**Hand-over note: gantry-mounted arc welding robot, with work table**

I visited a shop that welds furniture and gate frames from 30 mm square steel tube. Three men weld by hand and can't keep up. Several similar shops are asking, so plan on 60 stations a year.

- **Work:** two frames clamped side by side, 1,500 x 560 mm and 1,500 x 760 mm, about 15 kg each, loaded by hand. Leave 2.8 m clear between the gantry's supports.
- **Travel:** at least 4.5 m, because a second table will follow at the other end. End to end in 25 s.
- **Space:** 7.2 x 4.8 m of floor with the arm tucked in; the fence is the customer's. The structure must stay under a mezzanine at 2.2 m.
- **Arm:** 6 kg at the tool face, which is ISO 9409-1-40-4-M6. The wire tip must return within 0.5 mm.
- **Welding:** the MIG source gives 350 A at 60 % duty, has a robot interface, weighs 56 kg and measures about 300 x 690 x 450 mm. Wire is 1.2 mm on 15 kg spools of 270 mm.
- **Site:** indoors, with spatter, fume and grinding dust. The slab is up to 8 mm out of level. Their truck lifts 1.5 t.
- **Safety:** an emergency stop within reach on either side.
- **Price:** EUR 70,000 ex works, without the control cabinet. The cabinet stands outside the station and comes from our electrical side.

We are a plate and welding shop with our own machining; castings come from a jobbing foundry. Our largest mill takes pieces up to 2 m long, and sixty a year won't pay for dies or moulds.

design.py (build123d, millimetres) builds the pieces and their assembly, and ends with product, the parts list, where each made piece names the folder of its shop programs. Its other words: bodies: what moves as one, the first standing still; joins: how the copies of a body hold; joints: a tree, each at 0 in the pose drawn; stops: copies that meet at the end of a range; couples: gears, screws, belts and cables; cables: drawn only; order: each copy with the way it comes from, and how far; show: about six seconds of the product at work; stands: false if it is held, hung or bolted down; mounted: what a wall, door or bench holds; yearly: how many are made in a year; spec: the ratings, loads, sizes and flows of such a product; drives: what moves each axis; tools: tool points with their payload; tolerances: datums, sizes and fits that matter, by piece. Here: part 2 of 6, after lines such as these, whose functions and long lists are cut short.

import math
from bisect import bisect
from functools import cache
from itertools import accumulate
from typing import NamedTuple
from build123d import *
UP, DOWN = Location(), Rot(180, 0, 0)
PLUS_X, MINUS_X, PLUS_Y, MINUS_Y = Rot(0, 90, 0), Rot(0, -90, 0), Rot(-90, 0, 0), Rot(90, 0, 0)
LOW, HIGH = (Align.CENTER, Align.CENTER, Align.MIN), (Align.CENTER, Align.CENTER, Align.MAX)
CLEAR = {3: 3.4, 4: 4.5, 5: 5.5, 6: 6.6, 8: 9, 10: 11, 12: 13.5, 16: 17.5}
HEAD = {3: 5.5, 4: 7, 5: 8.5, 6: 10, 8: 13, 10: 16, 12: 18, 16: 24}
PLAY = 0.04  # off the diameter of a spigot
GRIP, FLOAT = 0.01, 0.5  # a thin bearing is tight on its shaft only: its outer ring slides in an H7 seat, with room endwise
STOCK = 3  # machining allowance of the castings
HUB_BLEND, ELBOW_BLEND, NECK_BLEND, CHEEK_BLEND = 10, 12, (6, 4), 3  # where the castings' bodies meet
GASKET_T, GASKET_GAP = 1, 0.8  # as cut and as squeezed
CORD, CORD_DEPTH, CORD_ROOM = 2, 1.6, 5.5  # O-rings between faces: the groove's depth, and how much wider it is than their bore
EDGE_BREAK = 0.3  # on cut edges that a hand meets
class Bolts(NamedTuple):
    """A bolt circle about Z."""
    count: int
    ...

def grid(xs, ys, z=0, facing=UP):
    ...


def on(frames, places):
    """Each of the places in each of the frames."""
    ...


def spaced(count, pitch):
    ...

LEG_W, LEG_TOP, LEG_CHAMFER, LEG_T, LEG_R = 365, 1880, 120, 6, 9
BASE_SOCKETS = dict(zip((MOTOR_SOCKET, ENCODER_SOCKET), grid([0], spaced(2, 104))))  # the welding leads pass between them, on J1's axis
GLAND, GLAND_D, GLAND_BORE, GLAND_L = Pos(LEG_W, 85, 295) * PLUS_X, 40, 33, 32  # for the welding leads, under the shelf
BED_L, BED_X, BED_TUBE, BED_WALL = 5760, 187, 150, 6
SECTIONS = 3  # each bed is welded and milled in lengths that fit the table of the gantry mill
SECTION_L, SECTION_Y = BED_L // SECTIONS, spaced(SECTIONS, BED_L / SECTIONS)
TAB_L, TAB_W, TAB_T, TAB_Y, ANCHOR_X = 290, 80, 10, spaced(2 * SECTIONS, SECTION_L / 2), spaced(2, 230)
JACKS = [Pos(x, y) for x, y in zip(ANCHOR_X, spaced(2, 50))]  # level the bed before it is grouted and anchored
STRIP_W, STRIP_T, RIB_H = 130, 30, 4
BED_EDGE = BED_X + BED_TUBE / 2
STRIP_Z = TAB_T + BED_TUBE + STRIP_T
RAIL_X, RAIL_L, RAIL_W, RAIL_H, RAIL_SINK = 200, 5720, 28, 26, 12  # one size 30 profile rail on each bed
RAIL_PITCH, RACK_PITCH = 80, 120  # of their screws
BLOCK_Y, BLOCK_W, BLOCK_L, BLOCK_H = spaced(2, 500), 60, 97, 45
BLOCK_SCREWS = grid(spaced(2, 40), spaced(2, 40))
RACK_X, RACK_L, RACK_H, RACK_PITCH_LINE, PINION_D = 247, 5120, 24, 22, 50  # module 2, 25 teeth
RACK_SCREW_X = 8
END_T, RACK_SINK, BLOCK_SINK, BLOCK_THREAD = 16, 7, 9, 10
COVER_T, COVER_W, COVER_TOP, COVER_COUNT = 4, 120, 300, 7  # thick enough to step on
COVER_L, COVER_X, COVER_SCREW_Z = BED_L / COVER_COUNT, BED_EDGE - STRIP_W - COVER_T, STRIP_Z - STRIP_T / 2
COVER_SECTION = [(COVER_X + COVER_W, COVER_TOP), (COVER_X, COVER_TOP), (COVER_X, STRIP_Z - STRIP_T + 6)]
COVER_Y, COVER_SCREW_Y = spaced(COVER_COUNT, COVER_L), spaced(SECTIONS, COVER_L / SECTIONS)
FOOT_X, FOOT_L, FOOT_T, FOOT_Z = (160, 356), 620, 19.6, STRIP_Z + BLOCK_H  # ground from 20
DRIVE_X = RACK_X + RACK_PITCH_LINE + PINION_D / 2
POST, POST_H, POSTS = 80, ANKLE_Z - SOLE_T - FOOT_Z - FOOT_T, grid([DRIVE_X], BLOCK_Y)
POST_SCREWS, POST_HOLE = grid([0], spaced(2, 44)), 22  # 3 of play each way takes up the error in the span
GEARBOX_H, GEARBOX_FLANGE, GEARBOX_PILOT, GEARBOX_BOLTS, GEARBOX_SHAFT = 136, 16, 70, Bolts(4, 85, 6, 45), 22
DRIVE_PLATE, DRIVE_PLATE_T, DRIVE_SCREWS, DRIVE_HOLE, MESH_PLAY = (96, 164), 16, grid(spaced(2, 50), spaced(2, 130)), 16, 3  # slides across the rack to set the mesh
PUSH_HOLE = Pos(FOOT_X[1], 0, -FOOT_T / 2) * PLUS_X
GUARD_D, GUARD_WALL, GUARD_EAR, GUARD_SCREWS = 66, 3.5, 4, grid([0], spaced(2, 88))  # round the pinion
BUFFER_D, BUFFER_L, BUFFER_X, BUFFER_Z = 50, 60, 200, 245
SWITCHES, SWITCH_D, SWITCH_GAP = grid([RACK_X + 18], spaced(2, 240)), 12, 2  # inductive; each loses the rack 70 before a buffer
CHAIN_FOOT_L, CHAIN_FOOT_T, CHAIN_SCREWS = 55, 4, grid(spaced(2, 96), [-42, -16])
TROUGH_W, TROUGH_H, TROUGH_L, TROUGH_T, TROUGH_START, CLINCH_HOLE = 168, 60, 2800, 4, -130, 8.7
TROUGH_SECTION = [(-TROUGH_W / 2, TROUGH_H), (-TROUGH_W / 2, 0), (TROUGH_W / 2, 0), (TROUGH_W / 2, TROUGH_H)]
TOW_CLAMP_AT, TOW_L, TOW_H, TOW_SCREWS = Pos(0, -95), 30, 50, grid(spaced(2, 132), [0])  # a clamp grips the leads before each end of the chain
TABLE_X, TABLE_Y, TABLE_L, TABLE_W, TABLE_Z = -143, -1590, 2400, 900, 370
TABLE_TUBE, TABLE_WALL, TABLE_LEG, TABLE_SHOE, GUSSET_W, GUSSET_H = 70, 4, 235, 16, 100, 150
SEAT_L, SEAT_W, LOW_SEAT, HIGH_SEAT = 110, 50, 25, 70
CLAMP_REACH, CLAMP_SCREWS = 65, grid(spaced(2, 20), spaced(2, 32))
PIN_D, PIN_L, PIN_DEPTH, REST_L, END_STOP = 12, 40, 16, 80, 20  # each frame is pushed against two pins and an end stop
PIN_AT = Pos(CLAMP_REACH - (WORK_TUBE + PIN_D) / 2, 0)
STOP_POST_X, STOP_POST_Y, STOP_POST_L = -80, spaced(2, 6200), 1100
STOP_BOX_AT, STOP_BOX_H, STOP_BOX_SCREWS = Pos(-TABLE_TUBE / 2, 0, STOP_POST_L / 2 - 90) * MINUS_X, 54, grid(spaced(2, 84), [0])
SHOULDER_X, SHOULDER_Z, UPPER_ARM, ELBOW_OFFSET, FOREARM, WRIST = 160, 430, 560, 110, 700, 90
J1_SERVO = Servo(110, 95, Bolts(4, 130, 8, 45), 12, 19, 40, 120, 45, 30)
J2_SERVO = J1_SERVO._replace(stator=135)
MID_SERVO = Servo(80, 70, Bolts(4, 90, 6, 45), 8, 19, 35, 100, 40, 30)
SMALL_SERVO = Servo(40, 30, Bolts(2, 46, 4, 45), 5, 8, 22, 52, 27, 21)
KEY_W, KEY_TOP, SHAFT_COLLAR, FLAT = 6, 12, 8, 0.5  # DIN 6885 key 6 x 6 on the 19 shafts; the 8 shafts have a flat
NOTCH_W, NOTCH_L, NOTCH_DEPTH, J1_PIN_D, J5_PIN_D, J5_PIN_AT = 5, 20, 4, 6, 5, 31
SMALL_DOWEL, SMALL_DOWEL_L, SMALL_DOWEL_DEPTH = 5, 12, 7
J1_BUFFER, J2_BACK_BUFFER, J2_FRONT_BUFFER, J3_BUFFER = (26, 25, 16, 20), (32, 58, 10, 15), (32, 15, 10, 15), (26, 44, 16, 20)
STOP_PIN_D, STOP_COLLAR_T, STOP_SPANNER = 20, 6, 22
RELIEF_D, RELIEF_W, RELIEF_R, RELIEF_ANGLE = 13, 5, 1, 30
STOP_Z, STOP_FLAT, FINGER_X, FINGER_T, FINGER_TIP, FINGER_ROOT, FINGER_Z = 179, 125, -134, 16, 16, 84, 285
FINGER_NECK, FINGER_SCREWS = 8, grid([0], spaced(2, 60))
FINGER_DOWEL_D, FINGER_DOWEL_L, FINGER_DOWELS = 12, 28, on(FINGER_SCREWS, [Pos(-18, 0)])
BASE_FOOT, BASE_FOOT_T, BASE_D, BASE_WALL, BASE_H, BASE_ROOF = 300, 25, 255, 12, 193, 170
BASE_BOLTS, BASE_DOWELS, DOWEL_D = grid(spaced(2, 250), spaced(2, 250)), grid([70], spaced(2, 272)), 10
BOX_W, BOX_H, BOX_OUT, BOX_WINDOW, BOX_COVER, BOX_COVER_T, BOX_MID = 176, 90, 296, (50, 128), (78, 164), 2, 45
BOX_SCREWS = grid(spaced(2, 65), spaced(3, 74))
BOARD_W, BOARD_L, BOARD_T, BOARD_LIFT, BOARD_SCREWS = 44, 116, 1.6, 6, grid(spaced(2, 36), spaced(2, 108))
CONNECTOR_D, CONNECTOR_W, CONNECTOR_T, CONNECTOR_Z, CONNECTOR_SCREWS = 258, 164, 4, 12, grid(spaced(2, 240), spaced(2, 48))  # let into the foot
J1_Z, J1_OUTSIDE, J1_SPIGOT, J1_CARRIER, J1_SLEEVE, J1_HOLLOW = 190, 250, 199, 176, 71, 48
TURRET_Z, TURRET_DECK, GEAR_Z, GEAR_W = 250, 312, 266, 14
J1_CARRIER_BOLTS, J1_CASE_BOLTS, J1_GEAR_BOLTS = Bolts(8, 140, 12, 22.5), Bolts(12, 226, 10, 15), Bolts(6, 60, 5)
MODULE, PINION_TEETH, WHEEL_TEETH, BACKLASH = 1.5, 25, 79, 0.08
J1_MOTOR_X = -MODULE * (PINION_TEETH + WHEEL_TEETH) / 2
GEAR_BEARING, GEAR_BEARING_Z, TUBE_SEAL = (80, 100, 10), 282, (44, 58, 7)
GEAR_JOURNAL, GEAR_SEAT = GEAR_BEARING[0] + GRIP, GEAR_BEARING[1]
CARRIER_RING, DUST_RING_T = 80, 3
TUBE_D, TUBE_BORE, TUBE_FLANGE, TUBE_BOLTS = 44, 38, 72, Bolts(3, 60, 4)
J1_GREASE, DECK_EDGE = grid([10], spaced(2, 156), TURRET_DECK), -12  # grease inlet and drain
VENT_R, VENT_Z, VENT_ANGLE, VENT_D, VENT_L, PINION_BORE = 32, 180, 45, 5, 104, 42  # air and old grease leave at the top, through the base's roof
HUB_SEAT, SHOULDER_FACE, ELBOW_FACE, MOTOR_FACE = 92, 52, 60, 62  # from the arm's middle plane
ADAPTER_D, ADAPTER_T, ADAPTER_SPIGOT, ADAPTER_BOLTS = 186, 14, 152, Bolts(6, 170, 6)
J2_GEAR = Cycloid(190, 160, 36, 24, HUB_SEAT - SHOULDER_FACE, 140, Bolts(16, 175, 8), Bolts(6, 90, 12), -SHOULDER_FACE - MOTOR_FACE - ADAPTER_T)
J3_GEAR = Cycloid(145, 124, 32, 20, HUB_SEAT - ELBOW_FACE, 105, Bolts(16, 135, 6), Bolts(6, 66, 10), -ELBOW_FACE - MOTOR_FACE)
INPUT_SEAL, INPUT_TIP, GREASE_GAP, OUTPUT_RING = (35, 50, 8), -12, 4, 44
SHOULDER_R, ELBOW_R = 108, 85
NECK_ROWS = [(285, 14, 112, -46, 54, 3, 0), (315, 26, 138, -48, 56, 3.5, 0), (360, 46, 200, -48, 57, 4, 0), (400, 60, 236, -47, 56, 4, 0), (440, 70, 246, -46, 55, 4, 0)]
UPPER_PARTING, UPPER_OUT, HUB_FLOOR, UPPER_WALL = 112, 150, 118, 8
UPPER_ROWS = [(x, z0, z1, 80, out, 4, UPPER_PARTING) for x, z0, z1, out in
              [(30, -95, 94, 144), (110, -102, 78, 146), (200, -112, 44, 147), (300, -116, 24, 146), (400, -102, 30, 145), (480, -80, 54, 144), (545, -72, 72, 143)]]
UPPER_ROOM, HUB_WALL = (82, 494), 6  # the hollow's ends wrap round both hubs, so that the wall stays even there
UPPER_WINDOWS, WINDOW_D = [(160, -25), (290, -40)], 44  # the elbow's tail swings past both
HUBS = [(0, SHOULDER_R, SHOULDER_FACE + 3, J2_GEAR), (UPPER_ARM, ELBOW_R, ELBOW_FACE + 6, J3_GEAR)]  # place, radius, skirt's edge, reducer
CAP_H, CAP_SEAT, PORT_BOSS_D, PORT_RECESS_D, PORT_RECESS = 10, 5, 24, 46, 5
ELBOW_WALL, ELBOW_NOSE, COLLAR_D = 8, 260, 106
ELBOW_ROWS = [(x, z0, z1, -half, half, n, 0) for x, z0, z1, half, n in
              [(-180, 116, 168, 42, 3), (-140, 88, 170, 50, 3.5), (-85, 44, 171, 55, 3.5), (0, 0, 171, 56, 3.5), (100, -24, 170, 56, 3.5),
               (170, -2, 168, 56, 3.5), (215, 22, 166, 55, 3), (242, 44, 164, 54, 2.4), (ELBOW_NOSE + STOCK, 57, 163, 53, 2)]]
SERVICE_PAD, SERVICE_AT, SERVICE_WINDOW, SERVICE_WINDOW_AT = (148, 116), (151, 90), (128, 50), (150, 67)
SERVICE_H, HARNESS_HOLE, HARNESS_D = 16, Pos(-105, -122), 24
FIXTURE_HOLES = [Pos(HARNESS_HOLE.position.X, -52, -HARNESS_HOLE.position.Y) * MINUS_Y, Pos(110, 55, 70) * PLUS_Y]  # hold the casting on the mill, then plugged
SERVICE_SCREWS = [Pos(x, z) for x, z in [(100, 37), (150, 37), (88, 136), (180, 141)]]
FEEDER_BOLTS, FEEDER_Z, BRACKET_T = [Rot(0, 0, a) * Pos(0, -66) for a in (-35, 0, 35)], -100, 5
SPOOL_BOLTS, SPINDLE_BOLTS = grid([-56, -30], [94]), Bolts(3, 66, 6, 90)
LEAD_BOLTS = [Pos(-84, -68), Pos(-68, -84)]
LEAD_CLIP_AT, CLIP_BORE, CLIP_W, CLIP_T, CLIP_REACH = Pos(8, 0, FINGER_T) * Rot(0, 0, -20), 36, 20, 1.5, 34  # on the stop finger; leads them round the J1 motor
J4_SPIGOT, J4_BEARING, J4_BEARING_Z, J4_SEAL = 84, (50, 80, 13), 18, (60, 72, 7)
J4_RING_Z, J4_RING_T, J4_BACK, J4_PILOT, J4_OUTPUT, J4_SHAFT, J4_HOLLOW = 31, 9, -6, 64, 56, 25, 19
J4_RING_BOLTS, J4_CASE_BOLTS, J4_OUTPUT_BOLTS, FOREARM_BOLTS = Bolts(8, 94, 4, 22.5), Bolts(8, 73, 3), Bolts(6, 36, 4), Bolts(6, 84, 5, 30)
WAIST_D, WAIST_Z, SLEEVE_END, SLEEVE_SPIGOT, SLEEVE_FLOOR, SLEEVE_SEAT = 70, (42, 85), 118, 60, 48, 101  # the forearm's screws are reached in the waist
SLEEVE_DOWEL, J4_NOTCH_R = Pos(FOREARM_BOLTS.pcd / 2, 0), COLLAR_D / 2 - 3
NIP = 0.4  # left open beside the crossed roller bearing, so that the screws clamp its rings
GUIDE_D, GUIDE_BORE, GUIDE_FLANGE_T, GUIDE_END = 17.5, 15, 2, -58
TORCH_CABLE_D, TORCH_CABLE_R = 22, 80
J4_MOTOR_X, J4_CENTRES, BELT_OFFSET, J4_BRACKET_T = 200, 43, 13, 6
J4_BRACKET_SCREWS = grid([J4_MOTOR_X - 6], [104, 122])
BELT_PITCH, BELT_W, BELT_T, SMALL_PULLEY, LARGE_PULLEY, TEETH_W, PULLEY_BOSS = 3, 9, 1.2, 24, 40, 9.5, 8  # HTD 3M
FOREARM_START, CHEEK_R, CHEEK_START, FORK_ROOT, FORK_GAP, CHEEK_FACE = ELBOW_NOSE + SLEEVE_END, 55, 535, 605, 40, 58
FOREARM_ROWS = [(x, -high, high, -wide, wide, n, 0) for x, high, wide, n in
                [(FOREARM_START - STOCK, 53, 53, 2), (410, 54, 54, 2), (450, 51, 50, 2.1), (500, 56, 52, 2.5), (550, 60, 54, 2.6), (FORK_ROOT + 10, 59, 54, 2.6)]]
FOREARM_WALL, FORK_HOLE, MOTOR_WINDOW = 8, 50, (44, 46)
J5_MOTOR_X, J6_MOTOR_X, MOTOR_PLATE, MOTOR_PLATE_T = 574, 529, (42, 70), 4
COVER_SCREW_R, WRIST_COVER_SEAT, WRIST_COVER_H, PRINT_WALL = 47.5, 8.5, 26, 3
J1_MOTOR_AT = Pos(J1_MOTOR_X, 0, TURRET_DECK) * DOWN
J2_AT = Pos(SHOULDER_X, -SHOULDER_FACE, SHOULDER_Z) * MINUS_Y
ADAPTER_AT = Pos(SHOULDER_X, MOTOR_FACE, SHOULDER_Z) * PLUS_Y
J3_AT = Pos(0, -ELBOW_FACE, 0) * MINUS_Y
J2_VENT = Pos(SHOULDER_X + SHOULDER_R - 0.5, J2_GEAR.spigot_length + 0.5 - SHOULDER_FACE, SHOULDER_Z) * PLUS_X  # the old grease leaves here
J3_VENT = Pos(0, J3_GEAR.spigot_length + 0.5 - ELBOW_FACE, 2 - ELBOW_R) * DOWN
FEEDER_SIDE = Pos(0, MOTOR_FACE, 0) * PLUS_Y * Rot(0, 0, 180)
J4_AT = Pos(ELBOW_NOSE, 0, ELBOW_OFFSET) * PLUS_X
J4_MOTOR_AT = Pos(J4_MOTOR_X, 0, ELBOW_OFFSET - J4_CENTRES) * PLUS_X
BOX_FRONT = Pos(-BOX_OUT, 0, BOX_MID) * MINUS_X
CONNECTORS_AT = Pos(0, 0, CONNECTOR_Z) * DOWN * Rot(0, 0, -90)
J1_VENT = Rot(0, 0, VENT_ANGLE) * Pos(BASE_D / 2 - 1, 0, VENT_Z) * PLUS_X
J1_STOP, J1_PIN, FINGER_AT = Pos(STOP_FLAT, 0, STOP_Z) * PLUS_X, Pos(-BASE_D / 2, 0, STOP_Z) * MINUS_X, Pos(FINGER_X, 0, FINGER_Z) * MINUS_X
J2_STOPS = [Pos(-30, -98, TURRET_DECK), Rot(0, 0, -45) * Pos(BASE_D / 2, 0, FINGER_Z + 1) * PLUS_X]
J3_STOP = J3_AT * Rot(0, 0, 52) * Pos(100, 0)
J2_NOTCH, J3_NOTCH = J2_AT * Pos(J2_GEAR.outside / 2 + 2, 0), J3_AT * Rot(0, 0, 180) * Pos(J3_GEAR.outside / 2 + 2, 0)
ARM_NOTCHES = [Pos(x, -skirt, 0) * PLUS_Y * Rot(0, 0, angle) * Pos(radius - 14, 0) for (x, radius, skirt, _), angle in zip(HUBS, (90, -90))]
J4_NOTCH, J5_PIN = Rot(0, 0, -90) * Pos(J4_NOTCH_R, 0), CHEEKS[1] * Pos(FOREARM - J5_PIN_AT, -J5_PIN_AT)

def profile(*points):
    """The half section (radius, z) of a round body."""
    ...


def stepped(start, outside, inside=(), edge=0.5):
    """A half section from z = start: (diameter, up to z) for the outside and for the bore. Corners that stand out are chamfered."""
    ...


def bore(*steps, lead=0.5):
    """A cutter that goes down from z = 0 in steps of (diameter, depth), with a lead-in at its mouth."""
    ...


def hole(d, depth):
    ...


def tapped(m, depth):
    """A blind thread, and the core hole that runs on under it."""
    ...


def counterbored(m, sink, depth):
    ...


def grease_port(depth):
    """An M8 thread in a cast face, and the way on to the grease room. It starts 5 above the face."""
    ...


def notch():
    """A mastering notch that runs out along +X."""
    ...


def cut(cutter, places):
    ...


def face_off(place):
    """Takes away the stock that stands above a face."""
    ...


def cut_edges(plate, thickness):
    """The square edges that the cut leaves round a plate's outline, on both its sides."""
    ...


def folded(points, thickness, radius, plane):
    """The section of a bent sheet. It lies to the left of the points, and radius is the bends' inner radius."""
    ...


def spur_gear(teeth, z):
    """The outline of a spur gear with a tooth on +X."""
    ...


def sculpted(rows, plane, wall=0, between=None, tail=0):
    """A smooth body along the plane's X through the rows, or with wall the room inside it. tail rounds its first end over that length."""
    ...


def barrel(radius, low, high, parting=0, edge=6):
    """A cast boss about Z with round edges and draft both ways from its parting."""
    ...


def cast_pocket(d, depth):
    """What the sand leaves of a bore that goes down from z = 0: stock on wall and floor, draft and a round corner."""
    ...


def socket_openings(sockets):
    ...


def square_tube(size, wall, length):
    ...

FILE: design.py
def make_rail_strip():
    """Milled on its welded length of bed. Z = 0 is the seat of rail and rack, which lie against the two sides of one rib."""
    with BuildPart() as part:
        with Locations((BED_EDGE, 0, 0)):
            Box(STRIP_W, SECTION_L, STRIP_T, align=(Align.MAX, Align.CENTER, Align.MAX))
        with Locations((RACK_X, 0, 0)):
            Box(RACK_X - RAIL_X - RAIL_W / 2, SECTION_L, RIB_H, align=(Align.MAX, Align.CENTER, Align.MIN))
        cut(tapped(8, 18), grid([RAIL_X], spaced(SECTION_L // RAIL_PITCH, RAIL_PITCH)))
        cut(tapped(6, 15), grid([RACK_X + RACK_SCREW_X], spaced(SECTION_L // RACK_PITCH, RACK_PITCH)))
        cut(tapped(6, 14), grid([BED_EDGE - STRIP_W], spaced(COVER_COUNT, COVER_L / SECTIONS), -STRIP_T / 2, MINUS_X))
    return part.part


def make_floor_tab():
    with BuildPart() as part:
        with BuildSketch():
            RectangleRounded(TAB_L, TAB_W, 5)
            with Locations(*grid(ANCHOR_X, [0])):
                Circle(CLEAR[16] / 2, mode=Mode.SUBTRACT)
        extrude(amount=TAB_T)
        cut(hole(12, TAB_T), on(Pos(0, 0, TAB_T), JACKS))
    return part.part


def make_bed_end_plate():
    """Closes the bed's tube and carries a buffer; y is the height above the floor."""
    with BuildPart() as part:
        with BuildSketch():
            with Locations((BED_X, TAB_T)):
                Rectangle(BED_TUBE, STRIP_Z - TAB_T, align=(Align.CENTER, Align.MIN))
            with Locations((BUFFER_X, BUFFER_Z - 20)):
                RectangleRounded(80, 110, 10)
        extrude(amount=END_T)
        cut(hole(8, END_T), [Pos(BUFFER_X, BUFFER_Z, END_T)])
    return part.part


def make_rail_cover():
    with BuildPart() as part:
        extrude(folded(COVER_SECTION, COVER_T, COVER_T, Plane.XZ), COVER_L / 2 - 1, both=True)
        chamfer(cut_edges(part, COVER_T), EDGE_BREAK)
        cut(hole(CLEAR[6], COVER_T), grid([COVER_X], COVER_SCREW_Y, COVER_SCREW_Z, MINUS_X))
    return part.part


def make_chain_trough():
    """The chain's lower run rolls out in it. Clinch nuts under its floor take the fixed end and its clamp."""
    with BuildPart() as part:
        extrude(folded(TROUGH_SECTION, TROUGH_T, TROUGH_T, Plane.XZ.offset(-TROUGH_START)), TROUGH_L, dir=(0, 1, 0))
        chamfer(cut_edges(part, TROUGH_T), EDGE_BREAK)
        cut(hole(CLINCH_HOLE, TROUGH_T), on(Pos(0, 0, TROUGH_T), CHAIN_SCREWS + on(TOW_CLAMP_AT, TOW_SCREWS)))
    return part.part


def make_foot_plate():
    """Ground flat on both sides. Z = 0 is its top."""
    with BuildPart() as part:
        with BuildSketch():
            with Locations((sum(FOOT_X) / 2, 0)):
                RectangleRounded(FOOT_X[1] - FOOT_X[0], FOOT_L, 5)
            with Locations((DRIVE_X, 0)):
                RectangleRounded(MID_SERVO.square + 2 * MESH_PLAY, MID_SERVO.square + 2 * MESH_PLAY, 6, mode=Mode.SUBTRACT)
                with Locations(*DRIVE_SCREWS):
                    Circle(DRIVE_HOLE / 2, mode=Mode.SUBTRACT)
        extrude(amount=-FOOT_T)
        cut(counterbored(8, BLOCK_SINK, FOOT_T), on(grid([RAIL_X], BLOCK_Y), BLOCK_SCREWS))
        cut(hole(POST_HOLE, FOOT_T), on(POSTS, POST_SCREWS))
        cut(hole(SWITCH_D, FOOT_T), SWITCHES)
        cut(hole(8, FOOT_X[1] - DRIVE_X), [PUSH_HOLE])
    return part.part


def make_drive_plate():
    """Carries the gearbox under the foot plate, Z = 0. The mesh screw pushes it toward the rack, and four screws in wide holes clamp it."""
    with BuildPart() as part:
        with BuildSketch():
            RectangleRounded(*DRIVE_PLATE, 8)
        extrude(amount=-DRIVE_PLATE_T)
        cut(bore((GEARBOX_PILOT, DRIVE_PLATE_T)), [UP])
        for m, places in ((6, GEARBOX_BOLTS.at(0)), (10, DRIVE_SCREWS), (5, GUARD_SCREWS)):
            cut(hole(m, DRIVE_PLATE_T), places)
    return part.part


def make_pinion_guard():
    """Hangs under the drive plate, Z = 0. It is open toward the rack, and so comes off downward."""
    depth, rack_tips = -PINION_Z - DRIVE_PLATE_T + 2 * GUARD_WALL, 2 - PINION_D / 2
    with BuildPart() as part:
        Cylinder(GUARD_D / 2, depth, align=HIGH)
        with BuildSketch():
            SlotCenterToCenter(2 * GUARD_SCREWS[1].position.Y, 20, rotation=90)
        extrude(amount=-GUARD_EAR)
        cut(hole(GUARD_D - 2 * GUARD_WALL, depth - GUARD_WALL), [UP])
        with Locations((rack_tips + 2, 0, 0)):
            Box(GUARD_D, GUARD_D, depth, align=(Align.MAX, Align.CENTER, Align.MAX), mode=Mode.SUBTRACT)
        cut(hole(CLEAR[5], GUARD_EAR), GUARD_SCREWS)
    return part.part


def make_foot_post():
    """Welded under the sole, Z = 0. The four posts are then milled to one plane and tapped."""
    with BuildPart() as part:
        Box(POST, POST, POST_H, align=HIGH)
        cut(tapped(16, 32), on(Pos(0, 0, -POST_H) * DOWN, POST_SCREWS))
    return part.part


# ================================================================ table
def make_table_rail():
    return square_tube(TABLE_TUBE, TABLE_WALL, TABLE_L)


def make_table_crossbar():
    return square_tube(TABLE_TUBE, TABLE_WALL, TABLE_W - 2 * TABLE_TUBE)


def make_table_leg():
    return square_tube(TABLE_TUBE, TABLE_WALL, TABLE_LEG)


def make_table_shoe():
    with BuildPart() as part:
        with BuildSketch():
            RectangleRounded(TABLE_TUBE, TABLE_TUBE, 2 * TABLE_WALL)
            Circle(16 / 2, mode=Mode.SUBTRACT)
        extrude(amount=-TABLE_SHOE)
    return part.part


def make_table_cap():
    with BuildPart() as part:
        with BuildSketch():
            RectangleRounded(TABLE_TUBE, TABLE_TUBE, 2 * TABLE_WALL)
        extrude(amount=TABLE_WALL)
    return part.part


def make_stop_post():
    """Carries a fixed emergency stop, which looks toward the other post."""
    with BuildPart() as part:
        add(square_tube(TABLE_TUBE, TABLE_WALL, STOP_POST_L))
        cut(hole(4, TABLE_WALL), on(STOP_BOX_AT, STOP_BOX_SCREWS))
    return part.part


def make_table_gusset():
    with BuildPart() as part:
        with BuildSketch():
            Polygon((0, -12), (0, -GUSSET_H), (10, -GUSSET_H), (GUSSET_W, -10), (GUSSET_W, 0), (12, 0), align=None)
        extrude(amount=LEG_T / 2, both=True)
    return part.part


def clamp_seat(height):
    """The work lies on one end, and a toggle clamp is screwed to the other. Its top, Z = 0, stays bare for the welding current."""
    with BuildPart() as part:
        with Locations((CLAMP_REACH / 2 - 5, 0, 0)):
            Box(SEAT_L, SEAT_W, height, align=HIGH)
        cut(tapped(5, 12), CLAMP_SCREWS)
        cut(hole(PIN_D, PIN_DEPTH + 2), [PIN_AT])
    return part.part


def make_low_seat():
    return clamp_seat(LOW_SEAT)


def make_high_seat():
    return clamp_seat(HIGH_SEAT)


def make_work_rest():
    """Under the wide frame's outer tubes, so that it can't rock on its two clamps."""
    with BuildPart() as part:
        Box(REST_L, SEAT_W, HIGH_SEAT, align=HIGH)
    return part.part


def end_stop(seat):
    """A cross tube of the frame is pushed against it."""
    with BuildPart() as part:
        Box(END_STOP, END_STOP, seat + PIN_L - PIN_DEPTH, align=(Align.CENTER, Align.MAX, Align.MIN))
    return part.part


def make_low_stop():
    return end_stop(LOW_SEAT)


def make_high_stop():
    return end_stop(HIGH_SEAT)


# ================================================================ base and J1
@cache
def base_outside():
    with BuildPart() as part:
        with BuildSketch(Plane.XY.offset(-STOCK)):
            RectangleRounded(BASE_FOOT, BASE_FOOT, 22)
        extrude(amount=BASE_FOOT_T + 2 * STOCK, taper=2)
        with BuildSketch(Plane.XZ) as half:
            Polygon((0, 0), (BASE_D / 2 + 12, 0), (BASE_D / 2 + 11, BASE_FOOT_T + 4), (BASE_D / 2 + 3, BASE_FOOT_T + 20), (BASE_D / 2 - 1, BASE_H + STOCK), (0, BASE_H + STOCK), align=None)
            fillet(half.vertices().sort_by_distance((BASE_D / 2, BASE_FOOT_T + 20))[0], 30)
        revolve(axis=Axis.Z)
        with BuildSketch(Plane.XY.offset(-STOCK)):
            with Locations((-BOX_OUT - STOCK - 2, 0)):
                RectangleRounded(BOX_OUT - 40, BOX_W + 4, 8, align=(Align.MIN, Align.CENTER))
        extrude(amount=BOX_H + STOCK, taper=1.5)
        fillet([e for e in part.edges(Select.LAST).filter_by_position(Axis.Z, BOX_H - 0.1, BOX_H + 0.1) if e.center().X < -BASE_D / 2 - 10], 6)
    return part.part


@cache
def base_room():
    """Open toward the foot, and on into the battery box."""
    with BuildPart() as part:
        with BuildSketch(Plane.XZ) as half:
            Polygon((0, -30), (BASE_D / 2 - BASE_WALL + 3, -30), (BASE_D / 2 - BASE_WALL - 2, BASE_ROOF - 2), (0, BASE_ROOF - 2), align=None)
            fillet(half.vertices().sort_by_distance((BASE_D / 2, BASE_ROOF))[0], 14)
        revolve(axis=Axis.Z)
        with BuildSketch(Plane.XY.offset(-30)):
            with Locations((-BOX_OUT + BASE_WALL, 0)):
                RectangleRounded(BOX_OUT - 40, BOX_W - 2 * BASE_WALL - 6, 10, align=(Align.MIN, Align.CENTER))
        extrude(amount=BOX_H + 30 - BASE_WALL - 4, taper=1.5)
        with BuildSketch(Plane(BOX_FRONT).offset(12)):
            RectangleRounded(*BOX_WINDOW, 7)
        extrude(amount=-BASE_WALL - 20)
    return part.part


BASE_SPOT_D, ROOF_SPOT_D = 30, 176


def make_base():
    with BuildPart() as part:
        add(base_outside())
        add(base_room(), mode=Mode.SUBTRACT)
        for face in (DOWN, Pos(0, 0, BASE_H), BOX_FRONT):
            face_off(face)
        cut(bore((J1_CARRIER, BASE_H - J1_Z), (TUBE_D, BASE_H - BASE_ROOF)), [Pos(0, 0, BASE_H)])
        cut(hole(ROOF_SPOT_D, 4), [Pos(0, 0, BASE_ROOF)])
        cut(hole(CLEAR[12], J1_Z - BASE_ROOF), J1_CARRIER_BOLTS.at(J1_Z))
        cut(hole(TUBE_D + CORD_ROOM, CORD_DEPTH), [Pos(0, 0, BASE_ROOF) * DOWN])
        cut(tapped(4, 13), TUBE_BOLTS.at(BASE_ROOF, DOWN))
        cut(bore((BASE_SPOT_D, 5), (CLEAR[16], BASE_FOOT_T + 5), lead=0), on(Pos(0, 0, BASE_FOOT_T + 5), BASE_BOLTS))
        cut(hole(DOWEL_D, 14), on(DOWN, BASE_DOWELS))
        cut(tapped(4, 7), on(BOX_FRONT, BOX_SCREWS))
        cut(hole(CONNECTOR_D, CONNECTOR_Z), [DOWN])
        cut(tapped(4, 8), on(CONNECTORS_AT, CONNECTOR_SCREWS))
        with Locations((STOP_FLAT, 0, STOP_Z - J1_BUFFER[0] / 2 - 2)):
            Box(10, 80, 40, align=(Align.MIN, Align.CENTER, Align.MIN), mode=Mode.SUBTRACT)
        cut(tapped(J1_BUFFER[2], J1_BUFFER[3] + 2), [J1_STOP])
        cut(hole(J1_PIN_D, 12), [J1_PIN])
        cut(bore((10, 20), (8.5, VENT_L), lead=0), [J1_VENT * Pos(0, 0, 5)])
        cut(hole(VENT_D, J1_Z - VENT_Z), [Rot(0, 0, VENT_ANGLE) * Pos(VENT_R, 0, J1_Z)])
    return part.part


def make_connector_plate():
    """The arm's own harness ends at its two sockets, and the gland in its middle holds the welding leads."""
    with BuildPart() as part:
        with BuildSketch():
            Circle(CONNECTOR_D / 2 - 0.5)
            Rectangle(CONNECTOR_D, CONNECTOR_W, mode=Mode.INTERSECT)
            add(socket_openings(BASE_SOCKETS), mode=Mode.SUBTRACT)
            Circle((GLAND_D + 0.4) / 2, mode=Mode.SUBTRACT)
            with Locations(*CONNECTOR_SCREWS):
                Circle(CLEAR[4] / 2, mode=Mode.SUBTRACT)
        extrude(amount=CONNECTOR_T)
    return part.part


def make_stop_finger():
    """Reaches from the turret past the reducer to the base's buffer."""
    reach = STOP_Z - FINGER_Z
    half = [(20, FINGER_ROOT / 2), (-24, FINGER_ROOT / 2), (reach + FINGER_NECK, FINGER_TIP / 2), (reach - 12, FINGER_TIP / 2)]
    with BuildPart() as part:
        with BuildSketch() as outline:
            Polygon(*half, *[(x, -y) for x, y in half[::-1]], align=None)
            fillet(outline.vertices(), 5)
        extrude(amount=FINGER_T)
        cut(hole(CLEAR[10], FINGER_T), on(Pos(0, 0, FINGER_T), FINGER_SCREWS))
        cut(hole(FINGER_DOWEL_D, FINGER_T), on(Pos(0, 0, FINGER_T), FINGER_DOWELS))
        cut(hole(J1_PIN_D, FINGER_T), [Pos(reach, 0, FINGER_T)])
        cut(hole(8, FINGER_T), [LEAD_CLIP_AT])
    return part.part

def stop_pin(d, length, m, stud):
    """Screwed down on its collar, Z = 0, in thread locker at 80 N m."""
    root, depth = RELIEF_D / 2, (m - RELIEF_D) / 2
    ramp = depth / math.tan(math.radians(RELIEF_ANGLE))
    with BuildPart() as part:
        revolve(stepped(0, [(d, STOP_COLLAR_T), (STOP_PIN_D - PLAY, length)]), Axis.Z)
        revolve(profile((0, -stud), (root, -stud), (m / 2, depth - stud), (m / 2, -RELIEF_W), (root, ramp - RELIEF_W), (root, 0), (0, 0)), Axis.Z)
        fillet(part.edges().sort_by_distance((0, 0, 0))[0], RELIEF_R)
        with Locations(*grid(spaced(2, STOP_SPANNER + d), [0])):
            Box(d, d, STOP_COLLAR_T, align=LOW, mode=Mode.SUBTRACT)
    return part.part


def make_j1_stop_pin():
    return stop_pin(*J1_BUFFER)


def make_j3_stop_pin():
    return stop_pin(*J3_BUFFER)


def make_base_cover():
    with BuildPart() as part:
        with BuildSketch():
            RectangleRounded(*BOX_COVER, 5)
            with Locations(*BOX_SCREWS):
                Circle(CLEAR[4] / 2, mode=Mode.SUBTRACT)
            with Locations(*BOARD_SCREWS):
                Circle(4.2 / 2, mode=Mode.SUBTRACT)  # clinch standoffs
        extrude(amount=BOX_COVER_T)
    return part.part


def make_j1_dust_ring():
    """Narrows the gap over the reducer's lip seal."""
    with BuildPart() as part:
        with BuildSketch():
            Circle(BASE_D / 2)
            Circle(J1_CARRIER / 2 + 1, mode=Mode.SUBTRACT)
        extrude(amount=DUST_RING_T)
    return part.part


CELL_PEGS = [(17, 31.25), (5, -15.25)]  # of the cell's holder


def make_battery_board():
    with BuildPart() as part:
        with BuildSketch():
            Rectangle(BOARD_W, BOARD_L)
            with Locations(*BOARD_SCREWS):
                Circle(3.2 / 2, mode=Mode.SUBTRACT)
            with Locations(*CELL_PEGS):
                Circle(2.6 / 2, mode=Mode.SUBTRACT)
        extrude(amount=BOARD_T)
    return part.part


def make_cable_tube():
    """Leads the harness and the welding leads through J1."""
    length = TURRET_DECK - BASE_ROOF - 2
    with BuildPart() as part:
        revolve(stepped(-5, [(TUBE_FLANGE, 0), (TUBE_D - PLAY, length)], [(TUBE_BORE, length)], 1), Axis.Z)
        cut(hole(CLEAR[4], 5), TUBE_BOLTS.at(0))
    return part.part


GEAR_SINK = 12


def make_centre_gear():
    bearing_z = GEAR_BEARING_Z - GEAR_Z
    top = bearing_z + GEAR_BEARING[2]
    with BuildPart() as part:
        extrude(spur_gear(WHEEL_TEETH, 0), GEAR_W, dir=(0, 0, 1))
        revolve(stepped(0, [(GEAR_BEARING[0] + 5, bearing_z), (GEAR_JOURNAL, top)]), Axis.Z)
        cut(bore((J1_SLEEVE, 3), (J1_HOLLOW, top)), [DOWN])
        cut(counterbored(5, GEAR_SINK, top), J1_GEAR_BOLTS.at(top))
    return part.part


PINION_L, PINION_HUB = TURRET_DECK - SHAFT_COLLAR - GEAR_Z, 32


def make_j1_pinion():
    """Z = 0 lies against the motor shaft's collar."""
    with BuildPart() as part:
        extrude(spur_gear(PINION_TEETH, PINION_L), GEAR_W + 1, dir=(0, 0, -1))
        revolve(stepped(0, [(PINION_HUB, PINION_L)]), Axis.Z)
        cut(bore((J1_SERVO.shaft, PINION_L)), [DOWN])
        Box(KEY_TOP + 0.3, KEY_W, PINION_L, align=(Align.MIN, Align.CENTER, Align.MIN), mode=Mode.SUBTRACT)
    return part.part


NECK_PLANE = Plane((0, 0, 0), x_dir=(0, 0, 1), z_dir=(0, 1, 0))


@cache
def turret_outside():
    """A disc with a boss for the J1 motor, a neck, and the shoulder's barrel."""
    low, high, slope = TURRET_Z - 2, TURRET_DECK + 2, math.tan(math.radians(1.2))
    with BuildPart() as part:
        with BuildSketch(Plane.XZ) as half:
            Polygon((0, low - 8), (BASE_D / 2, low - 8), (BASE_D / 2, high + 5), (0, high + 5), align=None)
            fillet(half.vertices().sort_by_distance((BASE_D / 2, high))[0], 18)
        revolve(axis=Axis.Z)
        with BuildSketch(Plane.XY.offset(low - 8)) as boss:
            Polygon((J1_MOTOR_X - 60, 0), (J1_MOTOR_X - 58, -58), (-40, -105), (-40, 105), (J1_MOTOR_X - 58, 58), align=None)
            fillet([v for v in boss.vertices() if abs(abs(v.Y) - 58) < 1], 14)
        extrude(amount=high - low + 14)
        with BuildSketch(Plane.YZ):
            Polygon((-130, low), (0, low - 130 * slope), (130, low), (130, high), (0, high + 130 * slope), (-130, high), align=None)
        extrude(amount=200, both=True, mode=Mode.INTERSECT)
        add(sculpted(NECK_ROWS, NECK_PLANE))
        fillet(part.edges(Select.NEW), NECK_BLEND[0])
        with Locations(Pos(SHOULDER_X, 0, SHOULDER_Z) * PLUS_Y):
            add(barrel(SHOULDER_R, -SHOULDER_FACE - STOCK, MOTOR_FACE + STOCK, edge=8))
        fillet(part.edges(Select.NEW), NECK_BLEND[1])
        cut(cast_pocket(J2_GEAR.spigot, J2_GEAR.spigot_length + GREASE_GAP), [J2_AT])
    return part.part


@cache
def shoulder_room():
    """The dry room behind the J2 motor, which runs down into the neck."""
    with BuildPart() as part:
        with Locations(Pos(SHOULDER_X, 0, SHOULDER_Z) * PLUS_Y):
            add(barrel(ADAPTER_SPIGOT / 2 - STOCK, 2, MOTOR_FACE + 40, 10))
        with BuildSketch(Plane.XZ.offset(-6)) as neck:
            Polygon((52, 322), (118, 322), (190, 385), (100, 420), align=None)
            fillet(neck.vertices(), 10)
        extrude(amount=-34, taper=2)
    return part.part


@cache
def gear_room():
    """The core under the turret's disc."""
    with BuildPart() as part:
        revolve(profile((0, TURRET_Z - 35), (J1_SPIGOT / 2 - STOCK, TURRET_Z - 35), (J1_SPIGOT / 2 - STOCK, TURRET_Z + 8), (60, TURRET_Z + 10), (58, GEAR_BEARING_Z - STOCK), (0, GEAR_BEARING_Z - 2)), Axis.Z)
    return part.part


def make_turret():
    seal_z = GEAR_BEARING_Z + GEAR_BEARING[2] + 2 - TURRET_Z
    pocket = J2_GEAR.spigot_length + GREASE_GAP
    with BuildPart() as part:
        add(turret_outside())
        add([shoulder_room(), gear_room()], mode=Mode.SUBTRACT)
        face_off(Pos(0, 0, TURRET_Z) * DOWN)
        with Locations((DECK_EDGE, 0, TURRET_DECK)):
            Box(200, 300, 10, align=(Align.MAX, Align.CENTER, Align.MIN), mode=Mode.SUBTRACT)
        for place in (J2_AT, ADAPTER_AT):
            with Locations(place):
                Cylinder(SHOULDER_R, STOCK, align=LOW, mode=Mode.SUBTRACT)
        cut(bore((J1_SPIGOT, 12.5), (130, GEAR_BEARING_Z - TURRET_Z), (GEAR_SEAT, seal_z - 2 + FLOAT), (GEAR_BEARING[1] - 6, seal_z),
                 (TUBE_SEAL[1], seal_z + TUBE_SEAL[2]), (TUBE_D + 1, 70)), [Pos(0, 0, TURRET_Z) * DOWN])
        cut(bore((J1_SERVO.pilot + CORD_ROOM, CORD_DEPTH), (J1_SERVO.pilot, 6), (PINION_BORE, 51)), [J1_MOTOR_AT * DOWN])
        cut(tapped(10, 21), J1_CASE_BOLTS.at(TURRET_Z, DOWN))
        cut(tapped(8, 15), on(J1_MOTOR_AT * DOWN, J1_SERVO.bolts.at(0)))
        cut(tapped(8, 17), on(Pos(0, 0, TURRET_DECK), SPOOL_BOLTS + LEAD_BOLTS))
        with Locations(FINGER_AT):
            Box(100, 200, 10, align=LOW, mode=Mode.SUBTRACT)
        cut(tapped(10, 22), on(FINGER_AT, FINGER_SCREWS))
        cut(hole(FINGER_DOWEL_D, FINGER_DOWEL_L - FINGER_T + 1), on(FINGER_AT, FINGER_DOWELS))
        cut(tapped(J2_BACK_BUFFER[2], J2_BACK_BUFFER[3] + 1), J2_STOPS)
        cut(notch(), [J2_NOTCH])
        cut(grease_port(55), on(J1_GREASE, [Pos(0, 0, 5)]))
        cut(grease_port(31), [J2_VENT * Pos(0, 0, 5)])
        cut(bore((J2_GEAR.spigot, pocket), (INPUT_SEAL[1], pocket + INPUT_SEAL[2]), (INPUT_SEAL[0] + 7, pocket + 16)), [J2_AT])
        cut(tapped(8, 18), on(J2_AT, J2_GEAR.case_bolts.at(0)))
        cut(bore((ADAPTER_SPIGOT, 8)), [ADAPTER_AT])
        cut(tapped(6, 15), on(ADAPTER_AT, ADAPTER_BOLTS.at(0)))
    return part.part


def make_j2_adapter():
    with BuildPart() as part:
        revolve(stepped(-6, [(ADAPTER_SPIGOT - 2.5 * PLAY, 0), (ADAPTER_D, ADAPTER_T)], [(60, ADAPTER_T - 6), (J2_SERVO.pilot, ADAPTER_T)]), Axis.Z)
        cut(counterbored(6, 7, ADAPTER_T), ADAPTER_BOLTS.at(ADAPTER_T))
        cut(hole(8, ADAPTER_T + 6), J2_SERVO.bolts.at(ADAPTER_T))
    return part.part


# ================================================================ upper arm
def cap_bolts(radius):
    return Bolts(4, 2 * radius - 21, 4, 45)


def hub_well(radius):
    return 2 * radius - 34


@cache
def upper_arm_outside():
    with BuildPart() as part:
        add(sculpted(UPPER_ROWS, Plane.XZ))
        for x, radius, skirt, gear in HUBS:
            with Locations(Pos(x, 0, 0) * MINUS_Y):
                add(barrel(radius, skirt - 2, UPPER_OUT + 2, UPPER_PARTING, 5))
            fillet(part.edges(Select.NEW), HUB_BLEND)
            cut(cast_pocket(gear.outside + 6, HUB_SEAT - 3 - skirt), [Pos(x, -skirt, 0) * PLUS_Y])
            cut(cast_pocket(hub_well(radius), UPPER_OUT - HUB_FLOOR), [Pos(x, -UPPER_OUT, 0) * MINUS_Y])
            cut(cast_pocket(PORT_RECESS_D, PORT_RECESS + STOCK), [Pos(x, -HUB_SEAT, 0) * PLUS_Y])
    return part.part


@cache
def upper_arm_room():
    """The harness enters and leaves it by two windows on the inner side."""
    with BuildPart() as part:
        add(sculpted(UPPER_ROWS, Plane.XZ, UPPER_WALL, UPPER_ROOM))
        for x, radius, *_ in HUBS:
            cut(hole(2 * (radius + HUB_WALL), UPPER_OUT), [Pos(x, 0, 0) * PLUS_Y * Rot(0, 0, 90)])
        with Locations(*[Pos(x, 0, z) * MINUS_Y for x, z in UPPER_WINDOWS]):
            add(barrel(WINDOW_D / 2 + 1, 50, UPPER_PARTING, UPPER_PARTING - 8, 3))
    return part.part


def make_upper_arm():
    with BuildPart() as part:
        add(upper_arm_outside())
        add(upper_arm_room(), mode=Mode.SUBTRACT)
        face_off(Pos(0, -UPPER_OUT, 0) * MINUS_Y)
        for x, radius, skirt, gear in HUBS:
            inner, outer = Pos(x, -skirt, 0) * PLUS_Y, Pos(x, -UPPER_OUT, 0) * MINUS_Y
            with Locations(inner):
                Cylinder(radius, STOCK, align=LOW, mode=Mode.SUBTRACT)
            cut(bore((gear.outside + 6, HUB_SEAT - 3 - skirt), (gear.output, HUB_SEAT - skirt)), [inner])
            cut(bore((hub_well(radius), UPPER_OUT - HUB_FLOOR)), [outer])
            with Locations(outer * Pos(0, 0, HUB_FLOOR - UPPER_OUT)):
                Cylinder(PORT_BOSS_D / 2, STOCK, align=LOW)
            cut(hole(10, UPPER_OUT - HUB_SEAT), [outer])  # grease port
            cut(hole(CLEAR[gear.output_bolts.m], HUB_FLOOR - HUB_SEAT), on(outer, gear.output_bolts.at(HUB_FLOOR - UPPER_OUT)))
            cut(tapped(4, 9), on(outer, cap_bolts(radius).at(0)))
        cut(notch(), ARM_NOTCHES)
    return part.part


def hub_cap(radius):
    """Covers the output screws on the upper arm's far side."""
    with BuildPart() as part:
        Cylinder(radius - 4, CAP_H, align=LOW)
        fillet(part.edges().sort_by(Axis.Z)[-1], CAP_H - CAP_SEAT - 1)
        cut(hole(hub_well(radius), CAP_H - PRINT_WALL), [DOWN])
        cut(counterbored(4, CAP_H - CAP_SEAT, CAP_H), cap_bolts(radius).at(CAP_H))
    return part.part


def make_shoulder_cap():
    return hub_cap(SHOULDER_R)


def make_elbow_cap():
    return hub_cap(ELBOW_R)


# ================================================================ elbow and J4
@cache
def elbow_outside():
    with BuildPart() as part:
        add(sculpted(ELBOW_ROWS, Plane.XZ, tail=20))
        with Locations(PLUS_Y):
            add(barrel(ELBOW_R - 1, -ELBOW_FACE - STOCK, MOTOR_FACE + STOCK, edge=5))
        fillet(part.edges(Select.NEW), ELBOW_BLEND)
        with BuildSketch(Plane.XZ.offset(12)):
            with Locations(SERVICE_AT):
                RectangleRounded(SERVICE_PAD[0] + 4, SERVICE_PAD[1] + 4, 22)
        extrude(amount=ELBOW_FACE + STOCK - 12, taper=2)
        with Locations(J3_STOP):
            add(barrel(J3_BUFFER[0] / 2 + 8, -ELBOW_FACE - 6, STOCK, -ELBOW_FACE, 2))
        cut(cast_pocket(J3_GEAR.spigot, J3_GEAR.spigot_length + GREASE_GAP), [J3_AT])
    return part.part


@cache
def elbow_room():
    """One core, which leaves by the J3 motor's bore, the nose and the service window."""
    with BuildPart() as part:
        add(sculpted(ELBOW_ROWS, Plane.XZ, ELBOW_WALL, (ELBOW_ROWS[0][0] + ELBOW_WALL + 2, ELBOW_NOSE - 26), tail=14))
        with Locations(PLUS_Y):
            add(barrel(ELBOW_R - 12, -20, MOTOR_FACE - 17, edge=8))
            add(barrel(ELBOW_R - 7, -70, -12, -20), mode=Mode.SUBTRACT)
            add(barrel(MID_SERVO.pilot / 2 - STOCK, 0, MOTOR_FACE + 30, 10, 3))
        with Locations(J3_STOP):
            add(barrel(J3_BUFFER[0] / 2 + 3, -J3_BUFFER[3] - 1, 0, -6, 4), mode=Mode.SUBTRACT)
        with Locations(J4_AT):
            Cylinder(J4_SPIGOT / 2 - STOCK, 70)
        with BuildSketch(Plane.XZ.offset(10)):
            with Locations(SERVICE_WINDOW_AT):
                RectangleRounded(*SERVICE_WINDOW, 8)
        extrude(amount=ELBOW_FACE + 15, taper=1.2)
    return part.part


def make_elbow_housing():
    pocket = J3_GEAR.spigot_length + GREASE_GAP
    with BuildPart() as part:
        add(elbow_outside())
        add(elbow_room(), mode=Mode.SUBTRACT)
        for face in (J3_AT, FEEDER_SIDE, J4_AT):
            face_off(face)
        cut(bore((J3_GEAR.spigot, pocket), (INPUT_SEAL[1], pocket + INPUT_SEAL[2]), (INPUT_SEAL[0] + 7, pocket + 14)), [J3_AT])
        cut(tapped(6, 17), on(J3_AT, J3_GEAR.case_bolts.at(0)))
        cut(tapped(4, 8), on(J3_AT, SERVICE_SCREWS + J4_BRACKET_SCREWS))
        cut(bore((MID_SERVO.pilot, 20)), [FEEDER_SIDE])
        cut(tapped(6, 13), on(FEEDER_SIDE, MID_SERVO.bolts.at(0) + FEEDER_BOLTS))
        cut(hole(HARNESS_D, 32), [Pos(0, MOTOR_FACE, 0) * PLUS_Y * HARNESS_HOLE])
        cut(hole(6, 18), on(FIXTURE_HOLES, [Pos(0, 0, 4)]))
        cut(grease_port(24), [J3_VENT * Pos(0, 0, 5)])
        cut(bore((J4_SPIGOT, 28)), [J4_AT])
        cut(tapped(4, 11), on(J4_AT, J4_RING_BOLTS.at(0)))
        cut(hole(J3_BUFFER[2], J3_BUFFER[3] + 2), [J3_STOP])
        cut(notch(), [J3_NOTCH])
    return part.part


def service_room():
    with BuildSketch() as room:
        with Locations(SERVICE_AT):
            RectangleRounded(SERVICE_PAD[0] - 2 * PRINT_WALL, SERVICE_PAD[1] - 2 * PRINT_WALL, 20 - PRINT_WALL)
        with Locations(*SERVICE_SCREWS):
            Circle(6, mode=Mode.SUBTRACT)
    return room.sketch


def make_service_gasket():
    with BuildPart() as part:
        with BuildSketch():
            with Locations(SERVICE_AT):
                RectangleRounded(*SERVICE_PAD, 20)
            add(service_room(), mode=Mode.SUBTRACT)
            with Locations(*SERVICE_SCREWS):
                Circle(CLEAR[4] / 2, mode=Mode.SUBTRACT)
        extrude(amount=GASKET_T)
    return part.part


def make_service_cover():
    """Over the J4 motor's window and bracket."""
    with BuildPart() as part:
        with BuildSketch():
            with Locations(SERVICE_AT):
                RectangleRounded(*SERVICE_PAD, 20)
        extrude(amount=SERVICE_H)
        fillet(part.edges().group_by(Axis.Z)[-1], 5)
        extrude(service_room(), SERVICE_H - PRINT_WALL, mode=Mode.SUBTRACT)
        cut(counterbored(4, SERVICE_H - CAP_SEAT, SERVICE_H), on(Pos(0, 0, SERVICE_H), SERVICE_SCREWS))
    return part.part


J4_MOTOR_Z = ELBOW_OFFSET - J4_CENTRES
BRACKET_HALF, BRACKET_FOOT_W, BRACKET_TOP, SLOT = 21, 22, 132, 3


def make_j4_bracket():
    """Reaches in through the service window; its slots tension the belt."""
    front, low = J4_MOTOR_X + J4_BRACKET_T, J4_MOTOR_Z - BRACKET_HALF
    with BuildPart() as part:
        with BuildSketch(Plane.YZ.offset(J4_MOTOR_X)) as plate:
            with Locations((-ELBOW_FACE, low)):
                Rectangle(ELBOW_FACE + BRACKET_HALF, 2 * BRACKET_HALF, align=(Align.MIN, Align.MIN))
                Rectangle(J4_BRACKET_T, BRACKET_TOP - low, align=(Align.MAX, Align.MIN))
            fillet(plate.vertices().sort_by_distance((-ELBOW_FACE, low + 2 * BRACKET_HALF))[0], 3.5)
        extrude(amount=J4_BRACKET_T)
        with Locations((front, -ELBOW_FACE, low)):
            Box(BRACKET_FOOT_W, J4_BRACKET_T, BRACKET_TOP - low, align=(Align.MAX, Align.MAX, Align.MIN))
        cut(bore((SMALL_SERVO.pilot, J4_BRACKET_T)), [J4_MOTOR_AT * DOWN])
        cut(hole(4, J4_BRACKET_T), on(J4_MOTOR_AT, SMALL_SERVO.bolts.at(J4_BRACKET_T)))
        with BuildSketch(Plane(J3_AT)):
            with Locations(*J4_BRACKET_SCREWS):
                SlotCenterToCenter(SLOT, CLEAR[4], rotation=90)
        extrude(amount=J4_BRACKET_T, mode=Mode.SUBTRACT)
    return part.part


def make_j4_housing():
    with BuildPart() as part:
        revolve(stepped(J4_BACK, [(J4_SPIGOT - PLAY, 0), (COLLAR_D, J4_RING_Z - NIP)], [(J4_PILOT, 10), (J4_BEARING[1] - 8, J4_BEARING_Z), (J4_BEARING[1], J4_RING_Z - NIP)]), Axis.Z)
        cut(hole(CLEAR[4], J4_RING_Z), J4_RING_BOLTS.at(J4_RING_Z))
        cut(tapped(3, 9), J4_CASE_BOLTS.at(J4_BACK, DOWN))
    return part.part


RING_SINK = 4.5


def make_j4_clamp_ring():
    with BuildPart() as part:
        revolve(stepped(0, [(COLLAR_D, J4_RING_T)], [(J4_SEAL[1] - 4, J4_RING_T - J4_SEAL[2]), (J4_SEAL[1], J4_RING_T)]), Axis.Z)
        cut(counterbored(4, RING_SINK, J4_RING_T), J4_RING_BOLTS.at(J4_RING_T))
        cut(notch(), [Pos(0, 0, J4_RING_T) * J4_NOTCH])
    return part.part


def make_j4_sleeve():
    end = SLEEVE_END + 4
    with BuildPart() as part:
        revolve(stepped(J4_BEARING_Z + NIP, [(J4_BEARING[0], J4_RING_Z), (J4_SEAL[0], WAIST_Z[0]), (WAIST_D, WAIST_Z[1]), (COLLAR_D, SLEEVE_END), (SLEEVE_SPIGOT - PLAY, end)],
                        [(J4_HOLLOW + 3, SLEEVE_FLOOR), (48, end)]), Axis.Z)
        cut(hole(CLEAR[4], SLEEVE_FLOOR - J4_BEARING_Z), J4_OUTPUT_BOLTS.at(SLEEVE_FLOOR))
        cut(counterbored(5, SLEEVE_SEAT - WAIST_Z[1], SLEEVE_END - WAIST_Z[1]), FOREARM_BOLTS.at(WAIST_Z[1], DOWN))
        cut(hole(SMALL_DOWEL, SMALL_DOWEL_DEPTH), [Pos(0, 0, SLEEVE_END) * SLEEVE_DOWEL])
        cut(notch(), [Pos(0, 0, WAIST_Z[1]) * J4_NOTCH * DOWN])
    return part.part


def make_j4_cable_guide():
    """Turns with the forearm, and keeps the wrist's leads off the fast hollow shaft."""
    top = SLEEVE_FLOOR + GUIDE_FLANGE_T
    with BuildPart() as part:
        revolve(stepped(GUIDE_END, [(GUIDE_D, SLEEVE_FLOOR - 6), (J4_HOLLOW + 2.8, SLEEVE_FLOOR), (47, top)], [(GUIDE_BORE, top)], 0.4), Axis.Z)
        cut(hole(CLEAR[4], GUIDE_FLANGE_T), J4_OUTPUT_BOLTS.at(top))
    return part.part


COLLAR_W, COLLAR_LUG, COLLAR_GAP, COLLAR_SEAT, EYE_FLARE = WAIST_Z[1] - WAIST_Z[0] - 1, 38, 1, 14, 4
COLLAR_SCREWS = grid(spaced(2, WAIST_D + 18), [COLLAR_SEAT], COLLAR_W / 2, PLUS_Y)


def make_cable_collar():
    """One of two like halves, which two screws, in thread locker at 1 N m, draw shut on the sleeve. The torch cable is laid in between them, and slides in the flared eye."""
    eye = TORCH_CABLE_D / 2 + 0.5
    with BuildPart() as part:
        with BuildSketch() as outline:
            Circle(COLLAR_D / 2)
            with Locations((TORCH_CABLE_R / 2, 0)):
                SlotCenterToCenter(TORCH_CABLE_R, COLLAR_LUG)
            fillet([v for v in outline.vertices() if 40 < v.X < COLLAR_D / 2], 3)
            Circle(WAIST_D / 2, mode=Mode.SUBTRACT)
            with Locations((0, J4_NOTCH_R - 0.5)):
                Rectangle(NOTCH_W + 1, NOTCH_L, align=(Align.CENTER, Align.MIN), mode=Mode.SUBTRACT)  # clears the mastering key
        extrude(amount=COLLAR_W)
        with BuildSketch(Plane.XZ):
            with BuildLine():
                ThreePointArc((TORCH_CABLE_R + eye + EYE_FLARE, 0), (TORCH_CABLE_R + eye, COLLAR_W / 2), (TORCH_CABLE_R + eye + EYE_FLARE, COLLAR_W))
                Polyline((TORCH_CABLE_R + eye + EYE_FLARE, COLLAR_W), (TORCH_CABLE_R, COLLAR_W), (TORCH_CABLE_R, 0), (TORCH_CABLE_R + eye + EYE_FLARE, 0))
            make_face()
        revolve(axis=Axis((TORCH_CABLE_R, 0, 0), (0, 0, 1)), mode=Mode.SUBTRACT)
        split(bisect_by=Plane.ZX.offset(COLLAR_GAP / 2))
        cut(hole(CLEAR[6], COLLAR_SEAT), COLLAR_SCREWS)
        with BuildSketch(*[Plane(place) for place in COLLAR_SCREWS]):
            RegularPolygon(HEAD[6] / 2 + 0.25, 6, major_radius=False)  # takes a head or a nut
        extrude(amount=COLLAR_D / 2, mode=Mode.SUBTRACT)
    return part.part


def pulley_radius(teeth):
    return teeth * BELT_PITCH / math.pi / 2 - 0.38


GROOVE_D, GROOVE_DEPTH, PULLEY_FLANGE = 2, 1.2, 1.5


def pulley(teeth, shaft):
    """One flange; of two pulleys on a belt, one is turned over."""
    radius = pulley_radius(teeth)
    with BuildPart() as part:
        revolve(stepped(-TEETH_W / 2 - PULLEY_FLANGE, [(round(2 * radius + 5), -TEETH_W / 2), (2 * radius, TEETH_W / 2), (shaft + 3, PULLEY_BOSS)], [(shaft, PULLEY_BOSS)], 0.3), Axis.Z)
        with BuildSketch(Plane.XY.offset(-TEETH_W / 2)):
            with PolarLocations(radius - GROOVE_DEPTH + GROOVE_D, teeth):
                SlotCenterToCenter(GROOVE_D, GROOVE_D)
        extrude(amount=TEETH_W, mode=Mode.SUBTRACT)
        cut(hole(3, radius), [Pos(radius, 0, 0) * PLUS_X])
    return part.part


def make_small_pulley():
    return pulley(SMALL_PULLEY, SMALL_SERVO.shaft)


def make_large_pulley():
    return pulley(LARGE_PULLEY, J4_SHAFT)


# ================================================================ forearm and wrist
def cheek_outline(radius, plane):
    with BuildSketch(plane) as outline:
        with Locations(((CHEEK_START + FOREARM) / 2, 0)):
            SlotCenterToCenter(FOREARM - CHEEK_START, 2 * radius)
    return outline.sketch


@cache
def forearm_outside():
    with BuildPart() as part:
        extrude(cheek_outline(CHEEK_R, Plane.XZ), CHEEK_FACE + STOCK, taper=1.5)
        mirror(about=Plane.XZ)
        add(sculpted(FOREARM_ROWS, Plane.XZ))
        fillet(part.edges(Select.NEW), CHEEK_BLEND)
    return part.part


@cache
def fork_gap():
    with BuildPart() as part:
        with BuildSketch(Plane.XY):
            with Locations((FORK_ROOT, 0)):
                RectangleRounded(FOREARM + CHEEK_R + 25 - FORK_ROOT, 2 * FORK_GAP, 8, align=(Align.MIN, Align.CENTER))
        extrude(amount=CHEEK_R + 25, both=True)
        with BuildSketch(Plane.YZ):
            Polygon((-50, -CHEEK_R - 18), (0, -CHEEK_R - 20), (50, -CHEEK_R - 18), (50, CHEEK_R + 18), (0, CHEEK_R + 20), (-50, CHEEK_R + 18), align=None)
        extrude(amount=2 * FOREARM, mode=Mode.INTERSECT)
    return part.part


@cache
def forearm_room():
    """The neck's hollow and the bay of the two wrist motors."""
    with BuildPart() as part:
        add(sculpted(FOREARM_ROWS, Plane.XZ, FOREARM_WALL, (FOREARM_START + 24, J6_MOTOR_X - 15)))
        with BuildSketch(Plane.YZ.offset(J6_MOTOR_X - 23)):
            RectangleRounded(2 * (CHEEK_FACE - FOREARM_WALL - 2), 78, 14)
        extrude(amount=FORK_ROOT - FOREARM_WALL - J6_MOTOR_X + 23)
        with Locations(Pos(FOREARM_START, 0, 0) * PLUS_X):
            Cylinder(SLEEVE_SPIGOT / 2 - STOCK, 70)
        with Locations(Pos(FORK_ROOT, 0, 0) * PLUS_X):
            Cylinder(FORK_HOLE / 2, 30)
        add(fork_gap())
    return part.part


FOREARM_DOWEL = Pos(FOREARM_START, 0, 0) * PLUS_X * SLEEVE_DOWEL * DOWN
